We run maze contests and coding workshops at schools and fairs, and we build and repair our own robots. We need a small omni-wheel competition robot that drives through a walled maze and moves in any direction without turning first. A server sends it the state of the game by radio. Visiting teams write their own code, so the robot gets pushed, pressed down and driven into walls by beginners.

The maze is indoors, on a smooth level floor, with right-angled corridors 178 mm wide and walls at least 100 mm high. The robot must sense the walls all round. It must also measure its own travel, so that it can stop in the middle of a cell. Between rounds our crew charges it, loads code from a laptop over USB and looks over the wiring, all without opening it. One hand movement must cut all drives.

Our workshop has saws, a lathe, a mill, a laser cutter, printers, a sheet brake and a soldering bench. Local firms cast, mould, weld, print in powder and make circuit boards for us.

| Need | Target or limit |
|---|---|
| Robots a year | 5 |
| Clearance to each wall, centred, at any heading | at least 15 mm |
| Height | at most 120 mm |
| Mass | at most 450 g |
| Travel speed | at least 0.8 m/s |
| Gap between neighbouring sensing directions | at most 50° |
| Running time on a charge | at least 45 min |
| Supply | 7.4 V nominal |
| Hand pressing on the middle of the top | 100 N |
| Knock on the outermost point of a wheel, inward | 50 N |
| Room temperature | 10 to 35 °C |
| Parts and materials for one robot | at most €400 |

## Design

**What the corridor allows**

With 15 mm free on each side at any heading, everything must turn inside a circle of 178 − 30 = 148 mm. The limits of 120 mm in height and 450 g rule out a tall stack and heavy motors. I plan with 350 g and add up the pieces at the end.

The maze only asks for travel along two axes and turns on the spot. That decides the wheels.

| Layout | For | Against |
|---|---|---|
| Three wheels at 120° | always stands firmly, one drive less to buy | one maze axis needs three wheels at unequal speeds |
| Four wheels at the corners | 1.4 times the speed and push | all four motors run on every straight |
| Four wheels in a plus | each axis has its own pair of motors and encoders | all four wheels must lie in one plane |

I take the plus. Speed and push are not short, and a straight run is read directly from two encoders. The outermost points are the wheel screws, 71.5 mm from the centre.

**From grip back to the motor**

The wheels are standard 38 mm double-row omni wheels, bought whole. At the planned 350 g each carries 0.86 N. With a friction coefficient of 0.8 it slips at 0.8 × 0.86 × 19 = 13 mN·m. More torque than that is useless.

An N20 gearmotor with a 51.45:1 gearbox turns at 590 rpm free at 6 V, which is 1.17 m/s at the rim. At 100:1 the same motor would give only 0.60 m/s. At 30:1 it would give about 10 mN·m at the same current and could not use the grip.

A 0.5 ohm sense resistor limits each motor to 0.4 A. With 84 mN·m at a 1.6 A stall and 0.1 A free, that gives 84 × 0.3 / 1.5 = 17 mN·m. A jammed motor then heats by 0.4² × 3.75 = 0.6 W, against the 0.8 W that it bears. The encoder gives 12 × 51.45 = 617 counts a turn, or 0.19 mm each.

**A wheel on a 3 mm shaft**

Separate wheel bearings would spare the gearbox, but they add bearings and machined housings to four drives. The €400 aim decides against them, so the gearbox's own bush carries the wheel.

Without feet, a hand on the lid would put 25 N on each wheel. At worst the outer roller row takes it, 19.8 mm beyond the start of the shaft's flat. That makes 25 × 19.8 = 495 N·mm on a section of about 2.0 mm³, or 250 MPa. The gearmotor's maker must confirm that its shaft yields well above this.

The wheel is rated for only 2 kg, which is 19.6 N. So four acetal feet stand under the base plate, straight below the spacers and 0.5 mm above the floor. If the robot sinks at least 0.7 mm at 25 N a wheel, as I estimate, they land at 25 × 0.5 / 0.7 = 18 N and take the rest.

The coupling is an 8 mm hexagon, because the wheel has a hexagon socket. A spigot of 5.18 mm centres the wheel in its 5.2 mm bore and an M4 screw clamps it.

The motor lies in a nylon channel under the base plate. The channel's roof in front and its floor behind take the tilt. An upright stands 0.4 mm under the ring and lands on it when the robot is pressed down, because the wheel has only 1 mm below the ring.

**A flat plate below, a printed ring above**

One printed body would save screws, but any warp would lift a wheel, and a broken sensor seat would scrap the whole frame. I split it. A flat 3 mm plate carries the drives and keeps the wheels in plane, and a ring on four 11.5 mm spacers carries the electronics.

The lid stands on two posts 88.5 mm apart. A 100 N press in the middle bends it by 100 × 88.5 / 4 = 2,210 N·mm. At 81 mm wide and 5 mm thick that is 6.6 MPa, against about 70 MPa at which acrylic breaks.

**Eight sightlines**

A gap of 50° at most needs eight sensors, at 45° steps. From the centre of a cell a side wall is 89 − 52 = 37 mm from the sensor's back and a corner about 75 mm, within the roughly 100 mm of a VL6180X module. Seven stand with their middles 51 mm above the floor. The left one stands at 73 mm on a thin wall of the ring, and a notch in the lid clears its plug and ribbon.

**Power and ribbons**

Two 550 mAh lithium cells in series give 7.4 V. They lie side by side on the plate, under the controller board, which keeps the stack low. The most the robot draws is 4 × 0.4 + 0.3 = 1.9 A, inside the 2 A of the cell plugs. A run should take about 0.5 A.

Six-core ribbons join each sensor and motor to the board. Sensors end there in PH plugs and motors in ZH plugs, which don't fit each other's sockets. The motor ribbons dive through a slot in the board to the encoders' sockets, which stand up through a window in the plate. Two tabs of the board reach out at the rear, one with the stop switch and one with the USB socket. The cell plugs hang outside at the front left for charging.

The driver modules come without sense resistors. The links that ground their sense pins must be cut before soldering, or the current limit is lost.

**Making five a year**

No piece justifies a mould or a die: the largest run is 20.

| Piece | Material | Process | Why |
|---|---|---|---|
| Base plate | white acrylic | laser | flat sheet, all holes in one cut |
| Lid | clear acrylic | laser | wiring stays visible |
| Ring | PLA | filament print | many seats in one piece |
| Motor bracket, cell cradle | PA12 | powder print | channels, bosses and thin walls without supports |
| Coupling, lid post | aluminium 7075-T6 | sawn and turned hexagon bar | threads, spigot and studs |
| Spacer | acetal | sawn and turned hexagon bar | equal lengths |
| Foot | acetal | sawn and turned round bar | equal lengths, slides on the floor |
| Cell pad | foam | laser | takes up the cells' thickness |
| Controller board | FR4, four layers | board maker | carries the radio controller, the motor drivers and the inertial module |

Wheels, gearmotors, sensors, cells, driver and inertial modules, plugs and screws are bought.

**Building and repair**

1. Slide each motor into its bracket, screw its face, and fit the coupling.
2. Screw the four drives under the plate and plug in the encoders.
3. Fit the cradles, pads and cells.
4. Fit inserts, posts and sensors to the ring, then screw the ring on from below, through the feet.
5. Add the controller board, ribbons, wheels and lid.

A wheel comes off with one screw. For a new cell the four base screws come out with their feet and the ring lifts, with the wheels left on.

**Check against the brief**

| Target | Verdict |
|---|---|
| 5 a year | met: no moulds or dies |
| 15 mm to each wall | met: 17.4 mm, turning over the screw heads, as long as the joined cell plugs are tucked in |
| Height 120 mm | met: about 103 mm at the left ribbon, 91.4 mm over the lid screws |
| Mass 450 g | about 395 g by adding up the pieces, above the planned 350 g; to be weighed. A wheel then slips at 15 mN·m, still below the motor's 17 |
| 0.8 m/s | 1.17 m/s free; to be tested on the floor |
| Sensing gap 50° | met: 45° |
| Own travel | 0.19 mm a count; stopping in mid-cell is to be tested, as wheels can slip |
| Radio | the radio controller isn't modelled yet; its link is to be tested |
| 45 min | 550 mAh / 0.5 A = 66 min; current to be tested |
| 7.4 V | met: 2 × 3.7 V |
| 100 N on the lid | to be tested: 25 N would exceed the wheel's 2 kg rating, which is 19.6 N, but by the sum the feet land at 18 N, or 19 N with the robot's own weight. A 0.6 mm gap would overload the wheels, so the feet's length must follow the measured sinking. Their 0.5 mm gap rests on an estimate and is to be tested under 100 N; the feet may catch on floor joints |
| 50 N knock | to be tested: 20 MPa in the motor's face screws (25 N / 1.27 mm²), gearbox unproven: the thrust it may take must be asked of its maker |
| 10 to 35 °C | met: PLA, the first to soften, does so at about 55 °C, as in a hot car |
| Charge, load code, inspect and stop while closed | met: cell plugs, USB socket and switch are reached from outside, and the switch cuts the whole supply; the plugs on the board show through the lid, and those at the motors from below when the robot is turned over. Their sockets stand 11.3 mm from the centre, which leaves 2 × 11.3 = 22.6 mm open between opposite ones |
| €400 | not costed, so the parts list must be priced before release; served by the gearbox bush as wheel bearing, bought wheels and no tooling |

These weak spots stay open:

- Repeated hard knocks will wear a gearbox. A thrust washer in the 1 mm between coupling and bracket would take the inward ones; it isn't in the model yet.
- Under 100 N a wheel without the feet would use 0.7 to 0.9 mm of its 1 mm below the ring. This is an estimate to be tested, and the feet's gap rests on it.
- Pressing the lid's edge bends the two posts. Posts nearer its sides must be added.
- The plugs at the sensors have no key. They carry only 3.3 V, but a turned one may harm a sensor, so they need marks.
- All four wheels must be checked on a flat surface at assembly.

design.py (build123d, millimetres) builds the pieces and their assembly, and ends with product, the parts list, where each made piece names the folder of its shop programs. Its other words: bodies: what moves as one, the first standing still; joins: how the copies of a body hold; joints: a tree, each at 0 in the pose drawn; holds_by: the pair that keeps a setting, or hand, or load; flexible: thin and springy; couples: gears, screws, belts and cables; rolls: how it runs on the floor; cables: drawn only; order: each copy with the way it comes from, and how far; show: about six seconds of the product at work; along: threaded on before the wire is fixed; in_place: wound, tied or threaded where it sits; yearly: how many are made in a year; spec: the ratings, loads, sizes and flows of such a product; drives: what moves each axis; unit: two parts of one bought reducer or screw. Part 1 of 2:

FILE: design.py
"""A maze robot on four omni wheels, with eight distance sensors round a printed ring."""

import math

from build123d import *


# Outline shared by the ring and the base plate: a square with its corners cut at 45 degrees
BODY_W = 104
BODY_FACE = 40

# Wheel: the standard 38 mm double omni wheel, bought whole
WHEEL_R = 19
WHEEL_MID = 56.5  # from the robot's centre to the plane between the roller rows
WHEEL_TURN = [-4, -31, 5, 16]
ROW = 5.5  # each roller row from the mid-plane
ROLLER_D = 11
ROLLER_L = 14.6
ROLLER_AT = WHEEL_R - ROLLER_D / 2
ROLLER_GAP = 0.5
SLEEVE_D, SLEEVE_BORE, SLEEVE_L = 3, 1.55, 15
POCKET_L = 15.4
PIN_D, PIN_L = 1.5, 18
RIM_R = 17.5
PIN_BOSS_D, PIN_BOSS_X, PIN_BOSS_H = 4, 2.1, 0.2  # on the rim, over each pin's end
CAP_T, CAP_PAD, CAP_PAD_R, CAP_SEAT = 2.6, 3.4, 12.4, 3
CAP_SCREW_R, CAP_SCREW_D, CAP_SCREW_L = 15, 2, 8
OUTER_HUB_D, OUTER_HUB_H, OUTER_HUB_BORE = 11, 5.5, 4.2
COLLAR_D, COLLAR_H = 8, 1.2  # the hub's end, under the hub screw
HUB_SEAT_D, HUB_SEAT_L = 5.2, 3.5  # the wheel's standard centring bore
INNER_HUB_D, INNER_HUB_H, INNER_HUB_BORE = 13, 6.9, 9.8  # clears the coupling and keeps its set screw in
HEX_PLAY = 0.05

# Gearmotor, N20 standard: faceplate 12 x 10, D-shaft 3 x 2.5
MOTOR_FACE = 41  # from the robot's centre
MOTOR_W, MOTOR_H = 12, 10
GEARBOX_L, CAN_L, GEAR_PLATE = 9, 15, 0.8
SHAFT_D, SHAFT_FLAT, SHAFT_L = 3, 2.5, 9.27
BUSH_D = 3.9
FACE_SCREW_D, FACE_SCREW_X = 1.6, 4.5
ROTOR_SHAFT_D = 1
GEAR_RATIO = 51.45
ENCODER_Z = -(GEARBOX_L + CAN_L + 1)  # front face of the encoder board
ENCODER_TOP = 10.5
ENCODER_SOCKET_Z = ENCODER_Z - 2.85

# Coupling
COUPLING_AF, COUPLING_CHAMFER_D = 8, 7.8
COUPLING_L = 18  # of the hexagon
COUPLING_AT = WHEEL_MID + ROW - COUPLING_L
SHAFT_SEAT_L = MOTOR_FACE + SHAFT_L - COUPLING_AT  # the shaft's end stops on the floor of this bore, with the coupling 1 off the bracket
SPIGOT_D, SPIGOT_L, SPIGOT_CHAMFER = HUB_SEAT_D - 0.02, 3, 0.2
SET_SCREW_D, SET_SCREW_L, SET_SCREW_AT, SET_DRILL_D = 2.5, 3, 3.2, 2.05
HUB_SCREW_D, HUB_THREAD_L = 4, 10.8
HUB_DRILL_D, HUB_DRILL_L = 3.3, 12

# Base plate, on top of the motor brackets
MOTOR_HEADROOM = 0.5  # the plate never bears on a motor
PLATE_Z = WHEEL_R + MOTOR_H / 2 + MOTOR_HEADROOM
PLATE_T = 3
PLATE_TOP = PLATE_Z + PLATE_T
NOTCH_AT = 37.5
PLATE_TIP_R = 1
WINDOW, WINDOW_R = 36, 8  # for the encoder plugs
M2_CLEAR, M3_CLEAR = 2.4, 3.4
PILOT_D = 1.6  # for all 2 mm tapping screws
FLANGE_SCREW_L, FLANGE_D = 8, 5  # the screws through the plate, whose flange spreads their load on the acrylic

# Motor bracket
BRACKET_L, BRACKET_WALL, BRACKET_PLAY = 22, 2, 0.15
BRACKET_FLANGE, BRACKET_BOSS_D, BRACKET_BOSS_H = 2, 6, 6
BRACKET_SCREW_X, BRACKET_SCREW_ROWS = 10, (22.5, 33)
FACE_SCREW_L, FACE_HEAD_D, FACE_CLEAR = 3, 3, 1.8
STOP_T, STOP_GAP = 3, 0.4  # the upright that lands under the ring when the robot is pressed down or dropped
ROOF_GAP = 0.8  # below the plate's top, so that a cradle never bears on the roof and pushes its wheel down

# Cells and their cradles
CELL_W, CELL_L, CELL_T = 20, 42, 7  # size 702040, with its protection board
CELL_AT = 28
CRADLE_FLOOR, CRADLE_WALL, CRADLE_SIDE, CRADLE_PLAY, CRADLE_LEAD_IN = 2.5, 1.2, 6, 0.3, 0.7
CRADLE_SCREW_X, CRADLE_SCREW_Y, CRADLE_BOSS = 5, 24.5, 5.6
LEAD_X, LEAD_WAY_W = 2.5, 9  # where the cell's leads leave
PAD_W, PAD_L, PAD_T, PAD_R = 18, 36, 3, 2  # soft foam, squeezed to 2 by the cell and to 1.5 by one that is 7.5 thick
BAR_W, BAR_T = 10, 2  # the ring's bar over each cell

# Spacers between plate and ring
SPACER_AF, SPACER_L, SPACER_BORE = 6, 11.5, 3.2
SPACER_X, SPACER_Y = 28, 36

# Feet below the spacers, which land before a hand on the lid overloads the wheels
FOOT_GAP = 0.5  # above the floor
FOOT_D, FOOT_L, FOOT_CHAMFER = 10, PLATE_Z - FOOT_GAP, 1
FOOT_SEAT, FOOT_BORE = 5, 6.2  # the base screw's head bears so far below the plate

# Ring
RING_Z = PLATE_TOP + SPACER_L
RING_H = 17
RING_TOP = RING_Z + RING_H
RING_INSIDE, RING_CORNER_R = 78, 2
CELL_Z = RING_Z - CELL_T
WALL_T, WALL_H = 3, 18  # carries the left sensor
AERIAL_X, AERIAL_W, AERIAL_AT, AERIAL_DEPTH = -6.4, 19.4, 46, 5
INSERT_M3, INSERT_M25 = 4, 3.5
PILLAR_W, LEDGE_W, LEDGE_L = 7.2, 2.5, 26
LEAD_IN = 0.3

# Sensors: VL6180X breakout, 1 x 0.7 inch
SENSOR_W, SENSOR_H, SENSOR_T = 25.4, 17.8, 1.6
SENSOR_HOLES = (20.32, 12.7)
SENSOR_Z = 51
SENSOR_SOCKET_X = 10.4
SENSOR_SCREW_L = 6  # in the lower holes
RAISED, RAISE = 6, 22  # the face with the wall, counted from the front toward the right, and its sensor's lift

# Headers and crimp housings, 0.1 inch standard
PITCH, WAYS, POST_PIN = 2.54, 6, 0.64
HOUSING_L, CRIMP_DEPTH = 14, 5
ELBOW_BACK, ELBOW_LIFT = 4.1, 0.5  # the right-angle header's pins, behind and above their holes

# Keyed sockets on the controller board, two kinds that don't take each other's plugs
PH_PITCH, PH_ROW, PH_HOLE = 2, 0.55, 0.75  # JST PH for sensors and cells; the pin row lies so far off the middle
PH_L, PH_W, PH_H, PH_MATED = 13.9, 4.5, 6, 8
ZH_PITCH, ZH_ROW, ZH_HOLE = 1.5, 0.45, 0.73  # JST ZH for the motors
ZH_L, ZH_W, ZH_H, ZH_GRIP = 10.5, 3.5, 4.5, 1.2

# Controller board
BOARD_W, BOARD_T, BOARD_Z = 77, 1.6, 52
BOARD_TOP = BOARD_Z + BOARD_T
BOARD_SCREW, BOARD_HOLE = 24, 2.7
SLOT_X, SLOT_W, SLOT_L, SLOT_R = 17, 8, 22, 1.5  # for the motor ribbons
# Two tabs reach out between the rear sensors, the right one with the stop switch, the left one with the USB socket
TAB_X, TAB_W, TAB_END, TAB_R, TAB_PLAY = 19.5, 11, 48, 1, 1
SWITCH_AT, SWITCH_L, SWITCH_THROW = (TAB_X, TAB_END - 7.5), 8.6, 25
SWITCH_PIVOT = (0, 10.7, 2.9)
USB_W, USB_L, USB_H = 8.94, 7.35, 3.26  # USB Type-C
USB_AT = (-TAB_X, TAB_END - USB_L / 2)
USB_LEGS = [(side * 4.32, y) for side in (1, -1) for y in (-3.105, 1.075)]
# Middle and heading of each header, under the ribbons
SENSOR_HEADERS = [(29.3, -14, 0), (0.7, -9.5, 90), (-11, -13.5, 180), (-27.5, -4.5, 180), (-2.7, 5.9, 180), (-16.5, 26.5, 270), (-11, -4.5, 180), (-27.5, -13.5, 180)]
MOTOR_HEADERS = [(x, y, 90) for x, y in ((27, -3.5), (27, 10), (35, 10), (35, -3.5))]
HEADER_HOLE = 1
TERMINALS = [(-33, 3.6, 270), (8, -9, 180)]
TERMINAL_PITCH, TERMINAL_HOLE, TERMINAL_WIRE_Z = 3.5, 1.2, 3.4
IMU_AT, IMU_W, IMU_L, IMU_ROW = (-2.3, 22.8), 20, 27, 7.62
DRIVERS, DRIVER_W, DRIVER_L = [(14.7, -23), (14.7, 23)], 12.7, 20.3

# Lid and posts
POST_AF, POST_L, POST_STUD = 5.5, 28, 6
POST_X, POST_Y = 8, 43.5
POST_THREAD, POST_DRILL_D, POST_DRILL_L = 7, 2.5, 9
POST_RELIEF_D, POST_RELIEF_W = 2.3, 1.5
LID_Z = RING_TOP + POST_L
LID_W, LID_L, LID_T, LID_R = 90, 98, 5, 34
LID_NOTCH_AT, LID_NOTCH_L, LID_NOTCH_R = 36, 56, 2
LID_HOLE = 3.6

# Wires
RIBBON_D, MOTOR_WIRE_D, LEAD_D = 1.3, 1.1, 1.5
TIE_R, TIE_D = 6.5, 1.1

LOW = (Align.CENTER, Align.CENTER, Align.MIN)
HIGH = (Align.CENTER, Align.CENTER, Align.MAX)
PINS = [(k - (WAYS - 1) / 2) * PITCH for k in range(WAYS)]
SPACERS = [(sx * SPACER_X, sy * SPACER_Y) for sx, sy in ((1, -1), (1, 1), (-1, 1), (-1, -1))]
CRADLE_SCREWS = [(sx * (CELL_AT + CRADLE_SCREW_X), sy * CRADLE_SCREW_Y) for sx in (1, -1) for sy in (1, -1)]
POSTS = [(POST_X, -POST_Y), (-POST_X, POST_Y)]
BOARD_SCREWS = [(sx * BOARD_SCREW, sy * BOARD_SCREW) for sx, sy in ((1, -1), (1, 1), (-1, 1), (-1, -1))]
IMU_PINS = [(IMU_ROW, y) for y in PINS] + [(-IMU_ROW, y) for y in PINS[1:-1]]
DRIVER_PINS = [(side * 2 * PITCH, side * (n - 3.5) * PITCH) for side in (-1, 1) for n in range(8)]
SWITCH_PINS = [(x * PITCH, y * PITCH) for x, y in ((-1, 0), (0, 0), (1, 0), (-1, 2), (1, 2))]
BRACKET_HOLES = [(side * BRACKET_SCREW_X, -row) for row in BRACKET_SCREW_ROWS for side in (1, -1)]
DIAGONAL = (BODY_W + BODY_FACE) / 2 / math.sqrt(2)


def sensor_face(k):
    """The middle of sensor k's back, z looking out from the ring."""
    return Rot(0, 0, 45 * k) * Pos(0, -(DIAGONAL if k % 2 else BODY_W / 2), SENSOR_Z + RAISE * (k == RAISED)) * Rot(90, 0, 0)


def axle(k, out):
    """On the axis of wheel k, so far out from the centre, z looking out and y up."""
    return Rot(0, 0, 90 * k) * Pos(0, -out, WHEEL_R) * Rot(90, 0, 0)


def roller_place(n):
    """Roller n in its wheel: four in the outer row, then four in the inner."""
    return Rot(0, 0, 90 * n + 45 * (n < 4)) * Pos(ROLLER_AT, 0, ROW if n < 4 else -ROW) * Rot(90, 0, 0)


class LeadInHole(BasePartObject):
    """A hole with a lead-in, sunk from z = 0."""

    def __init__(self, d, depth, up=False):
        mouth = Solid.make_cone(d / 2 + LEAD_IN, d / 2, LEAD_IN)
        super().__init__(Solid.make_cylinder(d / 2, depth).fuse(mouth), rotation=(0 if up else 180, 0, 0), mode=Mode.SUBTRACT)


def body_outline():
    with BuildSketch() as outline:
        Rectangle(BODY_W, BODY_W)
        chamfer(outline.vertices(), (BODY_W - BODY_FACE) / 2)
    return outline.sketch


def plate_outline():
    with BuildSketch() as outline:
        add(body_outline())
        with PolarLocations(NOTCH_AT, 4):
            Rectangle(BODY_W, BODY_FACE, align=(Align.MIN, Align.CENTER), mode=Mode.SUBTRACT)
        fillet(outline.vertices(), PLATE_TIP_R)
        RectangleRounded(WINDOW, WINDOW, WINDOW_R, mode=Mode.SUBTRACT)
        with Locations(*SPACERS):
            Circle(M3_CLEAR / 2, mode=Mode.SUBTRACT)
        with PolarLocations(0, 4), Locations(*BRACKET_HOLES):
            Circle(M2_CLEAR / 2, mode=Mode.SUBTRACT)
        with Locations(*CRADLE_SCREWS):
            Circle(M2_CLEAR / 2, mode=Mode.SUBTRACT)
    return outline.sketch


def make_base_plate():
    outline = plate_outline()
    with BuildPart() as plate:
        extrude(outline, PLATE_T)
    return plate.part


def make_ring():
    outline = body_outline()
    with BuildPart() as ring:
        extrude(outline, RING_H)
        # Rounded corners, but for the two at the wall's ends
        fillet([edge for edge in ring.edges().filter_by(Axis.Z) if edge.center().X > 1 - BODY_W / 2], RING_CORNER_R)
        with BuildSketch():
            RegularPolygon(RING_INSIDE / 2, 8, major_radius=False, rotation=22.5)
        extrude(amount=RING_H, mode=Mode.SUBTRACT)
        # Pillars and ledges under the controller board
        with BuildSketch():
            with PolarLocations(BOARD_SCREW * math.sqrt(2) + 3, 4, start_angle=45):
                SlotCenterToCenter(6, PILLAR_W)
            with GridLocations(RING_INSIDE, 0, 2, 1):
                Rectangle(2 * LEDGE_W, LEDGE_L)
        extrude(amount=BOARD_Z - RING_Z)
        with Locations(*[(x, y, BOARD_Z - RING_Z) for x, y in BOARD_SCREWS]):
            LeadInHole(INSERT_M25, 6)
        # Bars that keep the cells down in their cradles
        with GridLocations(2 * CELL_AT, 0, 2, 1):
            Box(BAR_W, 2 * BOARD_SCREW, BAR_T, align=LOW)
        # Seats of the board's tabs, with a groove for their pins and room for the USB plug
        with Locations((0, BOARD_SCREW, BOARD_Z - RING_Z)), GridLocations(2 * TAB_X, 0, 2, 1):
            Box(TAB_W + 2 * TAB_PLAY, BODY_W, RING_H, align=(Align.CENTER, Align.MIN, Align.MIN), mode=Mode.SUBTRACT)
        with Locations((0, RING_INSIDE / 2 - 1, BOARD_Z - RING_Z)), GridLocations(2 * TAB_X, 0, 2, 1):
            Box(TAB_W - 3, BODY_W, 2.6, align=(Align.CENTER, Align.MIN, Align.MAX), mode=Mode.SUBTRACT)
        with Locations((-TAB_X, TAB_END, BOARD_Z - RING_Z)):
            Box(TAB_W + 2 * TAB_PLAY, BODY_W, 1, align=(Align.CENTER, Align.MIN, Align.MAX), mode=Mode.SUBTRACT)
        # Room for the radio module's aerial
        with Locations((AERIAL_X, -AERIAL_AT, RING_H)):
            Box(AERIAL_W, 10, AERIAL_DEPTH, align=(Align.CENTER, Align.MIN, Align.MAX), mode=Mode.SUBTRACT)
        # Wall for the left sensor, with a rib behind each screw
        with Locations((-BODY_W / 2, 0, RING_H)):
            Box(WALL_T, BODY_FACE, WALL_H, align=(Align.MIN, Align.CENTER, Align.MIN))
            with Locations((0, SENSOR_HOLES[0] / 2), (0, -SENSOR_HOLES[0] / 2)):
                Box(2 * WALL_T, 5, WALL_H - 4, align=(Align.MIN, Align.CENTER, Align.MIN))
        # Seats of the heat-set inserts
        with Locations(*SPACERS):
            LeadInHole(INSERT_M3, 6.4, up=True)
        with Locations(*[(x, y, RING_H) for x, y in POSTS]):
            LeadInHole(INSERT_M3, 7)
        # Pilot holes for the sensors' lower screws
        with Locations(*[Pos(0, 0, -RING_Z) * sensor_face(k) * Pos(side * SENSOR_HOLES[0] / 2, -SENSOR_HOLES[1] / 2) for k in range(8) for side in (1, -1)]):
            LeadInHole(PILOT_D, SENSOR_SCREW_L - SENSOR_T + 0.6)
    return ring.part


def lid_outline():
    with BuildSketch() as outline:
        RectangleRounded(LID_W, LID_L, LID_R)
        with Locations((-LID_NOTCH_AT, 0)):
            Rectangle(LID_W, LID_NOTCH_L, align=(Align.MAX, Align.CENTER), mode=Mode.SUBTRACT)
        fillet([v for v in outline.vertices() if abs(abs(v.Y) - LID_NOTCH_L / 2) < 0.01], LID_NOTCH_R)
        with Locations(*POSTS):
            Circle(LID_HOLE / 2, mode=Mode.SUBTRACT)
    return outline.sketch


def make_lid():
    outline = lid_outline()
    with BuildPart() as lid:
        extrude(outline, LID_T)
    return lid.part


def make_lid_post():
    """Hexagon pillar with an M3 stud below and an M3 thread above."""
    with BuildPart() as post:
        with BuildSketch():
            RegularPolygon(POST_AF / 2, 6, major_radius=False)
        extrude(amount=POST_L)
        with BuildSketch(Plane.XZ):
            Polygon((0, 0), (0, -POST_STUD), (1.1, -POST_STUD), (1.5, 0.4 - POST_STUD), (1.5, -POST_RELIEF_W), (POST_RELIEF_D / 2, -POST_RELIEF_W), (POST_RELIEF_D / 2, 0), align=None)
        revolve(axis=Axis.Z)
        with Locations((0, 0, POST_L)):
            Cylinder(1.5, POST_THREAD, align=HIGH, mode=Mode.SUBTRACT)
            Cylinder(POST_DRILL_D / 2, POST_DRILL_L, align=HIGH, mode=Mode.SUBTRACT)
    return post.part


def make_spacer():
    with BuildPart() as spacer:
        with BuildSketch():
            RegularPolygon(SPACER_AF / 2, 6, major_radius=False)
        extrude(amount=SPACER_L)
        with Locations((0, 0, SPACER_L)):
            LeadInHole(SPACER_BORE, SPACER_L)
    return spacer.part


def make_foot():
    """Round foot, its face under the plate at z = 0. The base screw's head lies deep in its bore."""
    with BuildPart() as foot:
        Cylinder(FOOT_D / 2, FOOT_L, align=LOW)
        chamfer(foot.edges().sort_by(Axis.Z)[-1], FOOT_CHAMFER)
        Cylinder(M3_CLEAR / 2, FOOT_L, align=LOW, mode=Mode.SUBTRACT)
        with Locations((0, 0, FOOT_SEAT)):
            Cylinder(FOOT_BORE / 2, FOOT_L, align=LOW, mode=Mode.SUBTRACT)
    return foot.part


def make_motor_bracket():
    """A channel that covers the open gears and seats flat under the plate. The motor is screwed to its end wall, and lies
    between its roof in front and its floor behind, which take the wheel's tilt. In the motor's frame."""
    seat, width = PLATE_Z - WHEEL_R, MOTOR_W + 2 * BRACKET_WALL
    holes = [(x, -y - MOTOR_FACE) for x, y in BRACKET_HOLES]
    under_plate = Plane.XZ.offset(-seat)
    with BuildPart() as bracket:
        with BuildSketch(Plane.XY.offset(BRACKET_WALL)) as section:
            with Locations((0, seat)):
                Rectangle(width, seat + MOTOR_H / 2 + BRACKET_WALL, align=(Align.CENTER, Align.MAX))
            fillet(section.vertices().group_by(Axis.Y)[0], 1.5)
        extrude(amount=-BRACKET_WALL - BRACKET_L)
        # Flange and screw bosses
        with BuildSketch(under_plate):
            with Locations((0, sum(BRACKET_SCREW_ROWS) / 2 - MOTOR_FACE)):
                RectangleRounded(2 * BRACKET_SCREW_X + BRACKET_BOSS_D, BRACKET_SCREW_ROWS[1] - BRACKET_SCREW_ROWS[0] + BRACKET_BOSS_D, BRACKET_BOSS_D / 2)
        extrude(amount=BRACKET_FLANGE)
        with BuildSketch(under_plate):
            with Locations(*[(0, row - MOTOR_FACE) for row in BRACKET_SCREW_ROWS]):
                SlotCenterToCenter(2 * BRACKET_SCREW_X, BRACKET_BOSS_D)
        extrude(amount=BRACKET_BOSS_H)
        # Room for the motor, open toward the plate
        with Locations((0, -MOTOR_H / 2 - BRACKET_PLAY)):
            Box(MOTOR_W + 2 * BRACKET_PLAY, 2 * MOTOR_H, BRACKET_L, align=(Align.CENTER, Align.MIN, Align.MAX), mode=Mode.SUBTRACT)
        # Roof, which locates the bracket on the notch's edge, and the stop above it
        back, low, high = NOTCH_AT + BRACKET_PLAY - MOTOR_FACE, MOTOR_H / 2 + BRACKET_PLAY, seat + PLATE_T - ROOF_GAP
        front, top = BRACKET_WALL, RING_Z - STOP_GAP - WHEEL_R
        with BuildSketch(Plane.YZ):
            Polygon((low, front), (low, back + LEAD_IN), (low + LEAD_IN, back), (high - 1, back), (high, back + 1), (high, front - STOP_T), (top, front - STOP_T), (top, front), align=None)
        extrude(amount=width / 2, both=True)
        # N20 faceplate: seat of the bush, and two countersunk screws
        LeadInHole(BUSH_D + 0.1, BRACKET_WALL, up=True)
        with Locations((0, 0, BRACKET_WALL)), GridLocations(2 * FACE_SCREW_X, 0, 2, 1):
            CounterSinkHole(FACE_CLEAR / 2, FACE_HEAD_D / 2 + 0.2, BRACKET_WALL, 90)
        with Locations(*[Pos(x, seat, z) * Rot(-90, 0, 0) for x, z in holes]):
            LeadInHole(PILOT_D, BRACKET_BOSS_H)
    return bracket.part


def make_cell_cradle():
    """Open tray for one cell, which lies on its foam pad under the ring's bar. The floor stands higher than the heads of the bracket's screws."""
    inner_w, inner_l, height = CELL_W + 2 * CRADLE_PLAY, CELL_L + 2 * CRADLE_PLAY, CRADLE_FLOOR + CRADLE_SIDE
    with BuildPart() as cradle:
        with BuildSketch():
            RectangleRounded(inner_w + 2 * CRADLE_WALL, inner_l + 2 * CRADLE_WALL, 1.5)
            with Locations((CRADLE_SCREW_X, 0)):
                SlotCenterToCenter(2 * CRADLE_SCREW_Y, CRADLE_BOSS, rotation=90)
        extrude(amount=height)
        with Locations((0, 0, CRADLE_FLOOR)):
            Box(inner_w, inner_l, CRADLE_SIDE, align=LOW, mode=Mode.SUBTRACT)
        with BuildSketch(Plane.XY.offset(height)):
            Rectangle(inner_w + 2 * CRADLE_LEAD_IN, inner_l + 2 * CRADLE_LEAD_IN)
        with BuildSketch(Plane.XY.offset(height - 3 * CRADLE_LEAD_IN)):
            Rectangle(inner_w, inner_l)
        loft(mode=Mode.SUBTRACT)  # lead-in
        with Locations((-LEAD_X, 0, CRADLE_FLOOR)), GridLocations(0, inner_l, 1, 2):
            Box(LEAD_WAY_W, 4, CRADLE_SIDE, align=LOW, mode=Mode.SUBTRACT)
        with Locations(*[(-y - CELL_AT, x) for x, y in BRACKET_HOLES]):
            Cylinder(FLANGE_D / 2 + 0.75, CRADLE_FLOOR, align=LOW, mode=Mode.SUBTRACT)
        with Locations((CRADLE_SCREW_X, 0)), GridLocations(0, 2 * CRADLE_SCREW_Y, 1, 2):
            LeadInHole(PILOT_D, height, up=True)
    return cradle.part


def pad_outline():
    with BuildSketch() as outline:
        RectangleRounded(PAD_W, PAD_L, PAD_R)
    return outline.sketch


def make_cell_pad():
    """Self-adhesive foam, at its free thickness."""
    outline = pad_outline()
    with BuildPart() as pad:
        extrude(outline, PAD_T)
    return pad.part


def make_coupling():
    """Hexagon sleeve: reamed blind for the N20 shaft at z = 0. At the other end a spigot centres the wheel, the shoulder sets it square, and M4 is tapped."""
    r, end = COUPLING_CHAMFER_D / 2, COUPLING_L + SPIGOT_L
    with BuildPart() as coupling:
        with BuildSketch():
            RegularPolygon(COUPLING_AF / 2, 6, major_radius=False)
        extrude(amount=end)
        with BuildSketch(Plane.XZ):
            Polygon((0, 0), (r, 0), (r + 1, 1), (r + 1, COUPLING_L - 1), (r, COUPLING_L), (SPIGOT_D / 2, COUPLING_L),
                    (SPIGOT_D / 2, end - SPIGOT_CHAMFER), (SPIGOT_D / 2 - SPIGOT_CHAMFER, end), (0, end), align=None)
        revolve(axis=Axis.Z, mode=Mode.INTERSECT)
        LeadInHole(SHAFT_D, SHAFT_SEAT_L, up=True)
        with Locations((0, 0, end)):
            Cylinder(HUB_SCREW_D / 2, HUB_THREAD_L, align=HIGH, mode=Mode.SUBTRACT)
            Cylinder(HUB_DRILL_D / 2, HUB_DRILL_L, align=HIGH, mode=Mode.SUBTRACT)
        with Locations(Pos(0, 0, SET_SCREW_AT) * Rot(-90, 0, 0)):
            Cylinder(SET_SCREW_D / 2, COUPLING_AF + 2, mode=Mode.SUBTRACT)
    return coupling.part


# The bought omni wheel
def barrel(length, grow=0.0):
    """A roller's outside about z: its profile is an arc of the wheel's circle."""
    end = math.sqrt((WHEEL_R + grow) ** 2 - (length / 2) ** 2) - ROLLER_AT
    with BuildPart() as shape:
        with BuildSketch(Plane.XZ):
            with BuildLine():
                Polyline((end, length / 2), (0, length / 2), (0, -length / 2), (end, -length / 2))
                ThreePointArc((end, -length / 2), (ROLLER_D / 2 + grow, 0), (end, length / 2))
            make_face()
        revolve(axis=Axis.Z)
    return shape.part


def roller_room():
    """A roller's pocket, with the grooves for its pin."""
    pocket = barrel(POCKET_L, ROLLER_GAP)
    with BuildPart() as room:
        add(pocket)
        Cylinder(PIN_D / 2, PIN_L)
    return room.part


def make_roller_tyre():
    outside = barrel(ROLLER_L)
    with BuildPart() as tyre:
        add(outside)
        fillet(tyre.edges().filter_by(GeomType.CIRCLE).filter_by(lambda edge: edge.is_closed), 0.4)
        Cylinder(SLEEVE_D / 2, ROLLER_L, mode=Mode.SUBTRACT)
    return tyre.part


def make_roller_sleeve():
    with BuildPart() as sleeve:
        Cylinder(SLEEVE_D / 2, SLEEVE_L)
        Cylinder(SLEEVE_BORE / 2, SLEEVE_L, mode=Mode.SUBTRACT)
    return sleeve.part


def make_wheel_body():
    room = roller_room()
    seams = [Pos(0, 0, ROW), Rot(0, 0, 45) * Rot(180, 0, 0) * Pos(0, 0, ROW)]
    with BuildPart() as body:
        Cylinder(RIM_R, 2 * ROW)
        with Locations(*seams), PolarLocations(RIM_R, 4), Locations((0, PIN_BOSS_X, 0.6), (0, -PIN_BOSS_X, 0.6)):
            Cylinder(PIN_BOSS_D / 2, 2, rotation=(0, 90, 0))
        Cylinder(RIM_R + PIN_BOSS_H, 2 * ROW, mode=Mode.INTERSECT)
        with Locations(*[roller_place(n) for n in range(8)]):
            add(room, mode=Mode.SUBTRACT)
        with BuildSketch():
            RegularPolygon((COUPLING_AF + HEX_PLAY) / 2, 6, major_radius=False)
        extrude(amount=ROW, both=True, mode=Mode.SUBTRACT)
        with Locations((0, 0, -ROW)):
            Cone(COUPLING_AF / 2 + 1, COUPLING_AF / 2, 1, align=LOW, mode=Mode.SUBTRACT)  # lead-in
        with Locations(*seams), PolarLocations(CAP_SCREW_R, 4):
            Cylinder(CAP_SCREW_D / 2, ROW + 1, align=HIGH, mode=Mode.SUBTRACT)  # through to the far row's pocket
    return body.part


def star(hub_d, hub_h):
    """A four-pointed cap that shuts the pins in, its seam at z = 0."""
    room = roller_room()
    with BuildPart() as cap:
        with BuildSketch(Plane.XZ):
            Polygon((0, 0), (RIM_R, 0), (RIM_R, CAP_PAD - 1.2), (RIM_R - 0.8, CAP_PAD), (CAP_PAD_R, CAP_PAD), (CAP_PAD_R - 0.4, CAP_T), (hub_d / 2, CAP_T), (hub_d / 2, hub_h - 0.4), (hub_d / 2 - 0.4, hub_h), (0, hub_h), align=None)
        revolve(axis=Axis.Z)
        with Locations(*[Pos(0, 0, -ROW) * roller_place(n) for n in range(4)]):
            add(room, mode=Mode.SUBTRACT)
        with PolarLocations(CAP_SCREW_R, 4):
            Cylinder(CAP_SCREW_D / 2 + 0.1, CAP_PAD, align=LOW, mode=Mode.SUBTRACT)
            with Locations((0, 0, CAP_SEAT)):
                Cylinder(2.05, CAP_PAD, align=LOW, mode=Mode.SUBTRACT)
    return cap.part


def make_outer_cap():
    blank = star(OUTER_HUB_D, OUTER_HUB_H - COLLAR_H)
    with BuildPart() as cap:
        add(blank)
        Cylinder(COLLAR_D / 2, OUTER_HUB_H, align=LOW)
        Cylinder(OUTER_HUB_BORE / 2, OUTER_HUB_H, align=LOW, mode=Mode.SUBTRACT)
        LeadInHole(HUB_SEAT_D, HUB_SEAT_L, up=True)
    return cap.part


def make_inner_cap():
    blank = star(INNER_HUB_D, INNER_HUB_H)
    with BuildPart() as cap:
        add(blank)
        with Locations((0, 0, INNER_HUB_H)):
            LeadInHole(INNER_HUB_BORE, INNER_HUB_H)
    return cap.part


def board_outline():
    with BuildSketch() as outline:
        RegularPolygon(BOARD_W / 2, 8, major_radius=False, rotation=22.5)
        with GridLocations(2 * TAB_X, 0, 2, 1):
            Rectangle(TAB_W, TAB_END, align=(Align.CENTER, Align.MIN))
        fillet([v for v in outline.vertices() if v.Y > BOARD_SCREW], TAB_R)
        with Locations((SLOT_X, 0)):
            RectangleRounded(SLOT_W, SLOT_L, SLOT_R, mode=Mode.SUBTRACT)
    return outline.sketch


def make_controller_board():
    outline = board_outline()
    with BuildPart() as board:
        with BuildSketch():
            add(outline)
            with Locations(*BOARD_SCREWS):
                Circle(BOARD_HOLE / 2, mode=Mode.SUBTRACT)
            for headers, pitch, row, hole in ((SENSOR_HEADERS, PH_PITCH, PH_ROW, PH_HOLE), (MOTOR_HEADERS, ZH_PITCH, ZH_ROW, ZH_HOLE)):
                with Locations(*[Pos(x, y) * Rot(0, 0, turn) * Pos(0, row) for x, y, turn in headers]), GridLocations(pitch, 0, WAYS, 1):
                    Circle(hole / 2, mode=Mode.SUBTRACT)
            for places, pins in (([IMU_AT], IMU_PINS), (DRIVERS, DRIVER_PINS), ([SWITCH_AT], SWITCH_PINS)):
                with Locations(*places), Locations(*pins):
                    Circle(HEADER_HOLE / 2, mode=Mode.SUBTRACT)
            with Locations(USB_AT), Locations(*USB_LEGS):
                SlotOverall(1.4, 0.6, rotation=90, mode=Mode.SUBTRACT)
            with Locations(*[Pos(x, y) * Rot(0, 0, turn) for x, y, turn in TERMINALS]), GridLocations(TERMINAL_PITCH, 0, 2, 1):
                Circle(TERMINAL_HOLE / 2, mode=Mode.SUBTRACT)
        extrude(amount=BOARD_T)
    return board.part


# The bought gearmotor. Its faceplate lies at z = 0 and its shaft points along +z.
GEAR_POSTS = [(4.3, -3.3), (-4.3, 3.3)]
LAY_SHAFTS = [(3.1, 2), (-3.1, -2)]


def make_gearbox():
    """Three brass plates on two posts, with the output bush."""
    with BuildPart() as box:
        for z in (0, -4.6, GEAR_PLATE - GEARBOX_L):
            with BuildSketch(Plane.XY.offset(z)):
                RectangleRounded(MOTOR_W, MOTOR_H, 0.5)
            extrude(amount=-GEAR_PLATE)
        with Locations(*GEAR_POSTS):
            Cylinder(1, GEARBOX_L, align=HIGH)
        Cylinder(BUSH_D / 2, 0.6, align=LOW)
        Cylinder(SHAFT_D / 2 + 0.02, 2, mode=Mode.SUBTRACT)
        Cylinder(0.77, 6, align=HIGH, mode=Mode.SUBTRACT)
        with Locations((0, 0, -7)):
            Cylinder(1.5, 3, align=HIGH, mode=Mode.SUBTRACT)
        with Locations(*LAY_SHAFTS):
            Cylinder(0.5, GEARBOX_L, align=HIGH, mode=Mode.SUBTRACT)
        with GridLocations(2 * FACE_SCREW_X, 0, 2, 1):
            Cylinder(FACE_SCREW_D / 2, GEAR_PLATE, align=HIGH, mode=Mode.SUBTRACT)
    return box.part


def make_gear_cluster():
    """The steel wheels and pinions on one lay shaft, as discs without teeth"""
    with BuildPart() as cluster:
        Cylinder(0.5, GEARBOX_L, align=HIGH)
        for z, r, width in ((-0.9, 0.95, 2), (-2.9, 2.6, 0.8), (-3.7, 1.1, 0.8), (-5.5, 1.1, 1.5), (-7, 2.5, 0.8)):
            with Locations((0, 0, z)):
                Cylinder(r, width, align=HIGH)
    return cluster.part


def make_motor_can():
    """Flattened can with its two magnets and the brush cap."""
    with BuildPart() as can:
        with BuildSketch(Plane.XY.offset(-GEARBOX_L)):
            Circle(MOTOR_W / 2)
            Rectangle(MOTOR_W, MOTOR_H, mode=Mode.INTERSECT)
        extrude(amount=ENCODER_Z + GEARBOX_L)
        with Locations((0, 0, ENCODER_Z)):
            Cylinder(2.5, 1, align=HIGH)
        with Locations((0, 0, -GEARBOX_L - 1)):
            Cylinder(4.1, CAN_L - 1.5, align=HIGH, mode=Mode.SUBTRACT)
        Cylinder(ROTOR_SHAFT_D / 2 + 0.02, 30, align=HIGH, mode=Mode.SUBTRACT)
    return can.part


def make_motor_rotor():
    """Shaft with pinion, three-pole armature, commutator and the encoder's magnet disc."""
    with BuildPart() as rotor:
        with BuildSketch(Plane.XY.offset(-GEARBOX_L - 1.1)):
            Circle(3.85)
            with PolarLocations(3.85, 3):
                Rectangle(2.4, 1, mode=Mode.SUBTRACT)
        extrude(amount=-10)
        for z, r, length in ((-5.9, ROTOR_SHAFT_D / 2, 23.6), (-5.9, 1.1, 2.1), (-GEARBOX_L - 11.1, 1.3, 3.3), (ENCODER_Z - 2.5, 7.65 / 2, 2)):
            with Locations((0, 0, z)):
                Cylinder(r, length, align=HIGH)
    return rotor.part


def make_motor_shaft():
    with BuildPart() as shaft:
        with Locations((0, 0, SHAFT_L)):
            Cylinder(SHAFT_D / 2, SHAFT_L + 2.6, align=HIGH)
        chamfer(shaft.edges().sort_by(Axis.Z)[-1], 0.3)
        with Locations((0, SHAFT_FLAT - SHAFT_D / 2, 1.2)):
            Box(SHAFT_D, SHAFT_D, SHAFT_L, align=(Align.CENTER, Align.MIN, Align.MIN), mode=Mode.SUBTRACT)
        for z, r, length in ((-0.85, 2.65, 1.8), (-2.6, 0.75, 2.8), (-3.8, 1, 0.75)):
            with Locations((0, 0, z)):
                Cylinder(r, length, align=HIGH)
    return shaft.part


def make_encoder_board():
    with BuildPart() as board:
        with BuildSketch(Plane.XY.offset(ENCODER_Z)) as outline:
            with Locations((0, ENCODER_TOP)):
                Rectangle(MOTOR_W, ENCODER_TOP + MOTOR_H / 2, align=(Align.CENTER, Align.MAX))
            fillet(outline.vertices().group_by(Axis.Y)[0], 3)
            Circle(2.5, mode=Mode.SUBTRACT)
        extrude(amount=-1)
        with Locations((0, 0, ENCODER_Z - 1)), PolarLocations(4, 2, start_angle=225, angular_range=180):
            Box(1.5, 2.9, 1, align=HIGH)  # Hall sensors
    return board.part


def make_encoder_socket():
    """Six-way ZH socket, its mouth at z = 0."""
    with BuildPart() as socket:
        Box(10.5, 3.7, 5.5, align=HIGH)
        Box(9.2, 2.6, 4, align=HIGH, mode=Mode.SUBTRACT)
        with Locations((0, 1.5)):
            Box(2, 1, 4, align=HIGH, mode=Mode.SUBTRACT)  # keyway
    return socket.part


def make_motor_plug():
    """Six-way ZH plug, the same at both ends of a motor ribbon."""
    with BuildPart() as plug:
        Box(9.25, 2.6, 4, align=HIGH)  # a little tight in its socket
        with Locations((0, 1.3)):
            Box(1.8, 0.8, 4, align=HIGH)  # key
        Box(ZH_L, 3.2, ZH_GRIP, align=LOW)
        with Locations((0, 0, ZH_GRIP)), GridLocations(ZH_PITCH, 0, WAYS, 1):
            Box(1.2, 1.4, 2, align=HIGH, mode=Mode.SUBTRACT)
    return plug.part


def make_motor_header():
    """Upright six-way ZH socket. Its pins inside the plug are left out"""
    with BuildPart() as header:
        Box(ZH_L, ZH_W, ZH_H, align=LOW)
        with Locations((0, 0, ZH_H)):
            Box(9.2, 2.6, 4, align=HIGH, mode=Mode.SUBTRACT)
            with Locations((0, ZH_W / 2)):
                Box(2, 1.5, 4, align=HIGH, mode=Mode.SUBTRACT)  # keyway
        with Locations((0, ZH_ROW)), GridLocations(ZH_PITCH, 0, WAYS, 1):
            Cylinder(0.25, 2.7, align=HIGH)
    return header.part


def make_sensor_header():
    """Upright six-way PH socket, with its keyway in the wall beside the pins."""
    with BuildPart() as header:
        Box(PH_L, PH_W, PH_H, align=LOW)
        with Locations((0, 0, PH_H)):
            Box(PH_L - 1, PH_W - 1, 4.85, align=HIGH, mode=Mode.SUBTRACT)
            with Locations((0, PH_W / 2)):
                Box(9, 2, 4.2, align=HIGH, mode=Mode.SUBTRACT)
        with Locations((0, PH_ROW, -3.4)), GridLocations(PH_PITCH, 0, WAYS, 1):
            Box(0.5, 0.5, 8.4, align=LOW)
    return header.part


def make_sensor_plug():
    """Six-way PH plug, the socket's mouth at z = 0."""
    with BuildPart() as plug:
        Box(PH_L - 0.95, PH_W - 1, 4.85, align=HIGH)  # a little tight in its socket
        Box(PH_L - 0.1, PH_W, PH_MATED - PH_H, align=LOW)
        with Locations((0, PH_W / 2 - 0.5)), GridLocations(8, 0, 2, 1):
            Box(0.8, 1, 4, align=HIGH)  # keys
        with GridLocations(PH_PITCH, 0, WAYS, 1):
            with Locations((0, 0, PH_MATED - PH_H)):
                Box(1.5, 1.8, 2.5, align=HIGH, mode=Mode.SUBTRACT)
            with Locations((0, PH_ROW, -4.85)):
                Box(0.6, 0.6, 4, align=LOW, mode=Mode.SUBTRACT)
    return plug.part


# The bought sensor: its back lies at z = 0, its header row is at the top.
def make_sensor_board():
    with BuildPart() as board:
        with BuildSketch():
            RectangleRounded(SENSOR_W, SENSOR_H, 2.54)
            with GridLocations(*SENSOR_HOLES, 2, 2):
                Circle(1.25, mode=Mode.SUBTRACT)
            with Locations((0, SENSOR_HOLES[1] / 2)), GridLocations(PITCH, 0, WAYS, 1):
                Circle(HEADER_HOLE / 2, mode=Mode.SUBTRACT)
        extrude(amount=SENSOR_T)
        # Ranging chip, regulator, level shifter, resistor pack, diode and capacitors
        for x, y, w, h, t in ((0, 0, 2.8, 4.8, 1), (5.2, 1, 2.9, 1.6, 1.1), (-4.6, 1, 2, 1.3, 0.9), (-4.4, -2.8, 3.2, 1.6, 0.6), (-4.4, 3.6, 1.8, 1.2, 0.9), (5.2, 3.6, 2, 1.25, 1), (4, -2.5, 2, 1.25, 1), (6.5, -2.5, 0.8, 1.6, 0.8), (2.6, 1, 0.8, 1.6, 0.8)):
            with Locations((x, y, SENSOR_T)):
                Box(w, h, t, align=LOW)
        with Locations(*[(0, y, SENSOR_T + 1) for y in (-1.7, 0.3, 1.7)]):
            Cylinder(0.3, 0.3, align=HIGH, mode=Mode.SUBTRACT)  # emitter and receivers
    return board.part


def make_sensor_socket():
    """Four-way SH socket, left empty, its mouth toward +x."""
    with BuildPart() as socket:
        Box(4.25, 6, 2.9, align=LOW)
        with Locations((0.7, 0, 0.45)):
            Box(3, 5, 2, align=LOW, mode=Mode.SUBTRACT)
        with Locations((-2.5, 0)), GridLocations(0, 1, 1, 4):
            Box(1, 0.3, 0.5, align=LOW)
    return socket.part


def make_elbow_strip():
    """The insulator of a right-angle header, behind the sensor."""
    with BuildPart() as strip:
        with BuildSketch():
            with GridLocations(PITCH, 0, WAYS, 1):
                RectangleRounded(PITCH + 0.1, PITCH - 0.04, 0.5)
                Rectangle(POST_PIN, POST_PIN, mode=Mode.SUBTRACT)
        extrude(amount=-PITCH)
    return strip.part


def make_elbow_pins():
    """Its six bent pins, with their solder on the sensor's face."""
    with BuildPart() as pins:
        with GridLocations(PITCH, 0, WAYS, 1):
            with Locations((0, 0, -ELBOW_BACK - POST_PIN / 2)):
                Box(POST_PIN, POST_PIN, ELBOW_BACK + 3.4, align=LOW)
                Box(POST_PIN, ELBOW_LIFT + 6, POST_PIN, align=(Align.CENTER, Align.MIN, Align.MIN))
            with Locations((0, 0, SENSOR_T)):
                Cone(0.9, 0.5, 0.9, align=LOW)
    return pins.part


def make_switch_body():
    """Right-angle subminiature toggle switch on three pins and two legs; its bush points along +y."""
    with BuildPart() as body:
        with Locations((0, -1.5)):
            Box(8.1, SWITCH_L, 2 * SWITCH_PIVOT[2], align=(Align.CENTER, Align.MIN, Align.MIN))
        with Locations(*SWITCH_PINS):
            Box(0.75, 0.5, 3, align=HIGH)
        with Locations(Pos(0, SWITCH_L - 1.5, SWITCH_PIVOT[2]) * Rot(-90, 0, 0)):
            Cylinder(2.5, 5.6, align=LOW)
            Cylinder(1.85, 5.6, align=LOW, mode=Mode.SUBTRACT)
    return body.part


def make_switch_lever():
    """Its bat, along +z from the pivot."""
    with BuildPart() as lever:
        Sphere(1.8)
        Cone(1, 1.3, 10, align=LOW)
        with Locations((0, 0, 10)):
            Sphere(1.4)
    return lever.part


def make_usb_socket():
    """USB Type-C socket, its mouth toward +y."""
    mouth = Plane.XZ.offset(-USB_L / 2)
    with BuildPart() as socket:
        with BuildSketch(mouth), Locations((0, USB_H / 2)):
            RectangleRounded(USB_W, USB_H, 1.3)
        extrude(amount=USB_L)
        with Locations(*[(x, y, -1) for x, y in USB_LEGS]):
            Box(0.25, 0.5, 1 + USB_H / 2, align=LOW)
        with BuildSketch(mouth), Locations((0, USB_H / 2)):
            RectangleRounded(8.34, 2.56, 1.1)
        extrude(amount=6.2, mode=Mode.SUBTRACT)
        with Locations((0, -0.5, USB_H / 2)):
            Box(6.69, 5, 0.7)  # tongue
    return socket.part


def make_crimp_housing():
    """Six-way housing with its contacts; the latch windows look toward -y."""
    with BuildPart() as housing:
        Box(WAYS * PITCH, PITCH, HOUSING_L, align=LOW)
        with GridLocations(PITCH, 0, WAYS, 1):
            Box(POST_PIN, POST_PIN - 0.04, 6.5, align=LOW, mode=Mode.SUBTRACT)  # the contact grips the pin
            with Locations((0, 0, HOUSING_L)):
                Box(1.8, 1.8, CRIMP_DEPTH, align=HIGH, mode=Mode.SUBTRACT)
            with Locations((0, -PITCH / 2, 2.5)):
                Box(1.6, 1, 1.8, align=LOW, mode=Mode.SUBTRACT)
                with GridLocations(1.3, 0, 2, 1):
                    Box(0.3, 0.8, 5.5, align=LOW, mode=Mode.SUBTRACT)
    return housing.part


def make_inertial_module():
    with BuildPart() as module:
        with BuildSketch(Plane.XY.offset(PITCH)):
            RectangleRounded(IMU_W, IMU_L, 2.54)
            with GridLocations(IMU_W - 5, IMU_L - 5, 2, 2):
                Circle(1.25, mode=Mode.SUBTRACT)
        extrude(amount=1.6)
        with Locations(*IMU_PINS):
            Box(PITCH, PITCH, PITCH, align=LOW)
            with Locations((0, 0, -3)):
                Box(POST_PIN, POST_PIN, 8.5, align=LOW)
        for x, y, w, h in ((0, 0, 3.8, 5.2), (0, 7, 2.9, 1.6), (0, -6, 3.2, 1.5), (-3.8, 4, 1.25, 2), (3.8, 4, 1.25, 2), (3.8, -3, 1.6, 3.2)):
            with Locations((x, y, PITCH + 1.6)):
                Box(w, h, 1, align=LOW)
    return module.part


def make_driver_module():
    """Dual bridge on a 0.5 x 0.8 inch board with two rows of eight pins."""
    with BuildPart() as module:
        with Locations((0, 0, PITCH)):
            Box(DRIVER_W, DRIVER_L, 1, align=LOW)
        with GridLocations(4 * PITCH, 0, 2, 1):
            Box(PITCH, DRIVER_L, PITCH, align=LOW)
        with Locations(*[(x, y, -3) for x, y in DRIVER_PINS]):
            Box(POST_PIN, POST_PIN, 7.8, align=LOW)
        # Bridge chip and capacitors; the only sense resistors are those on the controller board
        for x, y, w, h in ((0, 1, 4.4, 5), (-2.2, -4, 1.25, 2), (0, -4, 1.25, 2), (2.2, -4, 1.25, 2), (0, 7, 3.2, 2.5)):
            with Locations((x, y, PITCH + 1)):
                Box(w, h, 1, align=LOW)
    return module.part


def make_screw_terminal():
    """Two poles at 3.5; the wires go in from -y."""
    with BuildPart() as terminal:
        with BuildSketch(Plane.YZ):
            Polygon((-3.6, 0), (3.1, 0), (3.1, 6), (2.2, 8.5), (-2.2, 8.5), (-3.6, 5.5), align=None)
        extrude(amount=TERMINAL_PITCH, both=True)
        with GridLocations(TERMINAL_PITCH, 0, 2, 1):
            Cylinder(0.45, 3.2, align=HIGH)
            with Locations((0, 0, 8.5)):
                Cylinder(1.35, 1.5, align=HIGH, mode=Mode.SUBTRACT)
                Box(0.5, 2.4, 2.1, align=HIGH, mode=Mode.SUBTRACT)
            with Locations((0, -2.5, TERMINAL_WIRE_Z)):
                Box(2.4, 5, 2.4, mode=Mode.SUBTRACT)
    return terminal.part


def make_cell():
    with BuildPart() as cell:
        Box(CELL_W, CELL_L, CELL_T, align=LOW)
        fillet(cell.edges().filter_by(Axis.X), 1.5)
    return cell.part


def make_cell_plug():
    """Two-way PH plug. The wires enter at x = 0 and it points along +x."""
    along = (Align.MIN, Align.CENTER, Align.CENTER)
    with BuildPart() as plug:
        Box(6.85, 4.7, 3.4, align=along)
        with Locations((0, 0, 0.3)):
            Box(1.6, 5.8, 4.5, align=along)
        with Locations((1.6, 0, 2)):
            Box(4, 1, 0.8, align=along)  # key
        with Locations((6.85, 0, -1.7)), GridLocations(0, 4.7, 1, 2):
            Box(3, 1.2, 1.2, mode=Mode.SUBTRACT)  # lead-in
        with GridLocations(0, PH_PITCH, 1, 2):
            Box(2.5, 1.6, 1.8, align=along, mode=Mode.SUBTRACT)
            with Locations((5, 0)):
                Box(2, 0.8, 0.8, align=along, mode=Mode.SUBTRACT)
            with Locations((3, 0, -1.7)):
                Box(2, 1.2, 0.8, align=along, mode=Mode.SUBTRACT)
    return plug.part


def make_lead_socket():
    """In-line socket for that plug."""
    along = (Align.MIN, Align.CENTER, Align.CENTER)
    with BuildPart() as socket:
        Box(8, 4.8, 3.6, align=along)
        with Locations((8, 0)):
            Box(7.5, 6.4, 5, align=along)
        with Locations((10, 0)):
            Box(6, 4.9, 3.6, align=along, mode=Mode.SUBTRACT)
            with Locations((1.5, 0, 2)):
                Box(5, 1.3, 2, align=along, mode=Mode.SUBTRACT)  # keyway
            with Locations((3.5, 0, -2)):
                Box(3, 1.3, 2, align=along, mode=Mode.SUBTRACT)
        with Locations((8, 0)):
            Box(1, 7.2, 1.5, align=along)  # finger stops
        with GridLocations(0, PH_PITCH, 1, 2):
            Box(2.5, 1.6, 1.8, align=along, mode=Mode.SUBTRACT)
            with Locations((10, 0)):
                Box(3.4, 0.5, 0.5, align=along)
    return socket.part


def make_twist_tie():
    with BuildPart() as tie:
        Torus(TIE_R, TIE_D / 2)
        with Locations(Pos(TIE_R, 0) * Rot(0, 90, 0)):
            Cylinder(0.75, 5, align=LOW)  # its twisted ends
    return tie.part

def make_pan_screw(d, length, head_d, head_h, pointed=False):
    tip = (0.2, 0.8 * d) if pointed else (0.38 * d, 0.12 * d)
    with BuildPart() as screw:
        with BuildSketch(Plane.XZ):
            with BuildLine():
                Polyline((0.3 * head_d, head_h), (0, head_h), (0, -length), (tip[0], -length), (d / 2, tip[1] - length), (d / 2, 0), (head_d / 2, 0), (head_d / 2, 0.45 * head_h))
                RadiusArc((head_d / 2, 0.45 * head_h), (0.3 * head_d, head_h), -0.7 * head_h)
            make_face()
        revolve(axis=Axis.Z)
        with Locations((0, 0, head_h)):
            for turn in (0, 90):
                Box(0.55 * head_d, 0.13 * head_d, 0.55 * head_h, rotation=(0, 0, turn), align=HIGH, mode=Mode.SUBTRACT)
    return screw.part


def make_hub_screw():
    with BuildPart() as screw:
        Cylinder(3.5, 4, align=LOW)
        Cylinder(HUB_SCREW_D / 2, 12, align=HIGH)
        chamfer([screw.edges().sort_by(Axis.Z)[k] for k in (0, -1)], 0.4)
        with BuildSketch(Plane.XY.offset(4)):
            RegularPolygon(1.5, 6, major_radius=False)
        extrude(amount=-2.2, mode=Mode.SUBTRACT)
    return screw.part


def make_set_screw():
    with BuildPart() as screw:
        Cylinder(SET_SCREW_D / 2, SET_SCREW_L, align=HIGH)
        chamfer(screw.edges().sort_by(Axis.Z)[0], 0.3)
        with BuildSketch():
            RegularPolygon(0.65, 6, major_radius=False)
        extrude(amount=-1.2, mode=Mode.SUBTRACT)
    return screw.part


def make_face_screw():
    """Countersunk; the top of its head lies at z = 0."""
    r = FACE_SCREW_D / 2
    with BuildPart() as screw:
        with BuildSketch(Plane.XZ):
            Polygon((0, 0), (0, -FACE_SCREW_L), (r, -FACE_SCREW_L), (r, r - FACE_HEAD_D / 2 - 0.2), (FACE_HEAD_D / 2, -0.2), (FACE_HEAD_D / 2, 0), align=None)
        revolve(axis=Axis.Z)
        for turn in (0, 90):
            Box(1.6, 0.4, 0.7, rotation=(0, 0, turn), align=HIGH, mode=Mode.SUBTRACT)
    return screw.part


def make_flange_screw():
    pan = make_pan_screw(2, FLANGE_SCREW_L, 3.6, 1.5, pointed=True)
    with BuildPart() as screw:
        add(pan)
        Cylinder(FLANGE_D / 2, 0.4, align=LOW)
    return screw.part


def make_insert(d, length):
    with BuildPart() as insert:
        Cylinder((d + 1) / 2, length, align=HIGH)
        Cylinder(d / 2, length, align=HIGH, mode=Mode.SUBTRACT)
    return insert.part


def make_roller_pin():
    with BuildPart() as pin:
        Cylinder(PIN_D / 2, PIN_L, align=LOW)
        chamfer(pin.edges().filter_by(GeomType.CIRCLE), 0.15)
    return pin.part


# Places of the copies
FLIP = Rot(180, 0, 0)
MOTORS = [axle(k, MOTOR_FACE) for k in range(4)]
SHAFTS = [axle(k, MOTOR_FACE) * Rot(0, 0, WHEEL_TURN[k]) for k in range(4)]
WHEELS = [axle(k, WHEEL_MID) * Rot(0, 0, WHEEL_TURN[k]) for k in range(4)]
COUPLINGS = [wheel * Pos(0, 0, COUPLING_AT - WHEEL_MID) for wheel in WHEELS]
OUTER_CAPS = [wheel * Pos(0, 0, ROW) for wheel in WHEELS]
INNER_CAPS = [wheel * Rot(0, 0, 45) * FLIP * Pos(0, 0, ROW) for wheel in WHEELS]
ROLLERS = [wheel * roller_place(n) for wheel in WHEELS for n in range(8)]
CAP_SCREWS = [cap * Rot(0, 0, 90 * n) * Pos(CAP_SCREW_R, 0, CAP_SEAT) for pair in zip(OUTER_CAPS, INNER_CAPS) for cap in pair for n in range(4)]
ENCODER_SOCKETS = [motor * Pos(0, ENCODER_TOP, ENCODER_SOCKET_Z) * Rot(-90, 0, 0) for motor in MOTORS]
BRACKET_SCREWS = [Rot(0, 0, 90 * k) * Pos(x, y, PLATE_TOP) for k in range(4) for x, y in BRACKET_HOLES]
CRADLES = [Rot(0, 0, turn) * Pos(CELL_AT, 0, PLATE_TOP) for turn in (0, 180)]
SENSORS = [sensor_face(k) for k in range(8)]
ELBOWS = [sensor * Pos(0, SENSOR_HOLES[1] / 2) for sensor in SENSORS]
SENSOR_SEATS = [Pos(x, y, BOARD_TOP) * Rot(0, 0, turn) for x, y, turn in SENSOR_HEADERS]
MOTOR_SEATS = [Pos(x, y, BOARD_TOP) * Rot(0, 0, turn) for x, y, turn in MOTOR_HEADERS]
MOTOR_PLUGS = ENCODER_SOCKETS + [seat * Pos(0, 0, ZH_H) for seat in MOTOR_SEATS]
HOUSINGS = [elbow * Pos(0, ELBOW_LIFT, -ELBOW_BACK) * Rot(-90, 0, 0) for elbow in ELBOWS]
SWITCH = Pos(*SWITCH_AT, BOARD_TOP)
TERMINAL_PLACES = [Pos(x, y, BOARD_TOP) * Rot(0, 0, turn) for x, y, turn in TERMINALS]
CELL_PLUGS = [Pos(-46, -42, 66) * Rot(0, 0, 176), Pos(-22, -53, 62) * Rot(0, 0, 128) * Rot(0, -25, 0)]
LEAD_SOCKETS = [Pos(-40, -35, 79.5) * Rot(0, 0, -42), Pos(-43.5, -32.5, 73.5) * Rot(0, 0, -52)]
TIE = Pos(-48.5, -27, 78.5) * Rot(0, 0, -32) * Rot(0, 105, 0) * Rot(0, 0, 205)

COLOURS = {"black": "#141414", "brown": "#8a6238", "red": "#e0301e", "orange": "#f5861f", "yellow": "#f4d920", "green": "#12a08e", "blue": "#1845c8", "violet": "#9152a8", "grey": "#9c9ea2", "white": "#f2f2f2"}
RAINBOW = list(COLOURS)


def peeled(first, step=1):
    """Six neighbouring cores of a rainbow ribbon."""
    return [RAINBOW[(RAINBOW.index(first) + step * n) % len(RAINBOW)] for n in range(WAYS)]


def ribbon(colours, d, start, stations, end):
    """Cores side by side from one plug to another. An end is (mouth, pitch, depth), its z looking out and its x along the row.
    The ribbon lies level across at each station, unless the station gives its way across as three more numbers."""
    mouths = [start[0], end[0]]
    centres = [mouths[0].position, *[Vector(station[:3]) for station in stations], mouths[1].position]
    across = [Vector(mouths[0].x_axis.direction)]
    for n, station in enumerate(stations):
        level = (centres[n + 2] - centres[n]).cross(Vector(0, 0, 1)).normalized()
        across.append(Vector(station[3:]).normalized() if station[3:] else level * math.copysign(1, level.dot(across[-1])))
    cores = []
    for n, colour in enumerate(colours):
        side = n - (len(colours) - 1) / 2
        ends = [[(mouth * Pos(side * pitch, 0, z)).position for z in (0, -depth)] for mouth, pitch, depth in (start, end)]
        points = [ends[0][0], *[centre + way * side * (d + 0.05) for centre, way in zip(centres[1:-1], across[1:])], ends[1][0]]
        ways = [mouths[0].z_axis.direction, *[((b - a).normalized() + (c - b).normalized()).normalized() for a, b, c in zip(points, points[1:], points[2:])], -mouths[1].z_axis.direction]
        through = [(ends[0][1], ways[0])] * (start[2] > 0) + list(zip(points, ways)) + [(ends[1][1], ways[-1])] * (end[2] > 0)
        cores.append({"d": d, "finish": f"{COLOURS[colour]} plastic", "through": [["frame", [round(v, 2) for v in point], [round(v, 4) for v in way]] for point, way in through]})
    return cores


HOUSING_ENDS = [(place * Pos(0, 0, HOUSING_L), PITCH, CRIMP_DEPTH) for place in HOUSINGS]
SENSOR_ENDS = [(seat * Pos(0, 0, PH_MATED), PH_PITCH, 2.5) for seat in SENSOR_SEATS]
MOTOR_ENDS = [(place * Pos(0, 0, ZH_GRIP), ZH_PITCH, 2) for place in MOTOR_PLUGS]
CELL_ENDS = [(Pos(side * (CELL_AT - LEAD_X), -CELL_L / 2, CELL_Z + CELL_T / 2) * Rot(90, 0, 0), 3, 0) for side in (1, -1)]
PLUG_ENDS = [(place * Rot(0, -90, 0) * Rot(0, 0, turn), PH_PITCH, 2.5) for places, turn in ((CELL_PLUGS, -90), (LEAD_SOCKETS, 90)) for place in places]
TERMINAL_ENDS = [(place * Pos(0, -3.6, TERMINAL_WIRE_Z) * Rot(90, 0, 0), TERMINAL_PITCH, 3.6) for place in TERMINAL_PLACES]

# The ribbons' ways: from each sensor to its header, from each motor header to its encoder, from the cells, and from the terminals
SENSOR_COLOURS = [peeled("white"), peeled("blue", -1), peeled("violet"), peeled("violet"), peeled("violet"), peeled("black", -1), peeled("black", -1), peeled("black", -1)]
MOTOR_COLOURS = [peeled("yellow", -1), peeled("green"), peeled("violet"), peeled("green")]
SENSOR_WAYS = [
    [(-5.5, -46.5, 80, 0.6, -0.7, 0.5), (-19.5, -39, 81.5, -0.5, -0.9, 0), (-25.5, -31, 75, -0.3, -0.9, 0), (-21.5, -28.5, 63.5, -0.2, -0.9, 0.2), (-7.5, -32.5, 58), (8, -35, 61), (18.5, -33, 66.5), (25.5, -26, 71.5), (28.5, -18, 70)],
    [(27.5, -31.5, 81), (18, -27, 83), (9, -20.5, 79.5), (3, -13.5, 72, 0.4, 0.8, 0.4)],
    [(43, 3.5, 81), (32, 6.5, 83), (22.5, 5.5, 83), (11.5, 0, 83), (0, -8.5, 80), (-7.5, -12.5, 72.5, -0.9, 0.3, 0.3)],
    [(26, 33.5, 81.5), (16.5, 31.5, 83), (5.5, 26.5, 80), (-5.5, 19, 76.5), (-16, 10, 75.5), (-24, 0.5, 72)],
    [(0, 42.5, 80.5), (-0.5, 31.5, 79), (-1.5, 22.5, 74.5), (-2, 18, 72.5), (-2.5, 10, 69)],
    [(-28.5, 32, 82), (-20.5, 29, 82), (-15.5, 26.5, 74.5, -0.3, -1, -0.1)],
    [(-43, -0.5, 102, -0.3, -1, -0.1), (-35, -0.5, 97.5, -0.2, -0.9, 0.3), (-39.5, 3.5, 83.5, 0.4, -0.9, -0.2), (-34.5, 13, 79.5), (-22, 17.5, 81), (-13.5, 13, 82.5), (-9.5, 4, 81), (-10.5, -3, 73)],
    [(-36, -26, 81), (-40, -19, 82.5), (-44, -6, 75.5), (-37.5, 4.5, 76.5), (-27.5, 1.5, 81.5), (-25.5, -9, 79.5), (-27, -13, 71)],
]
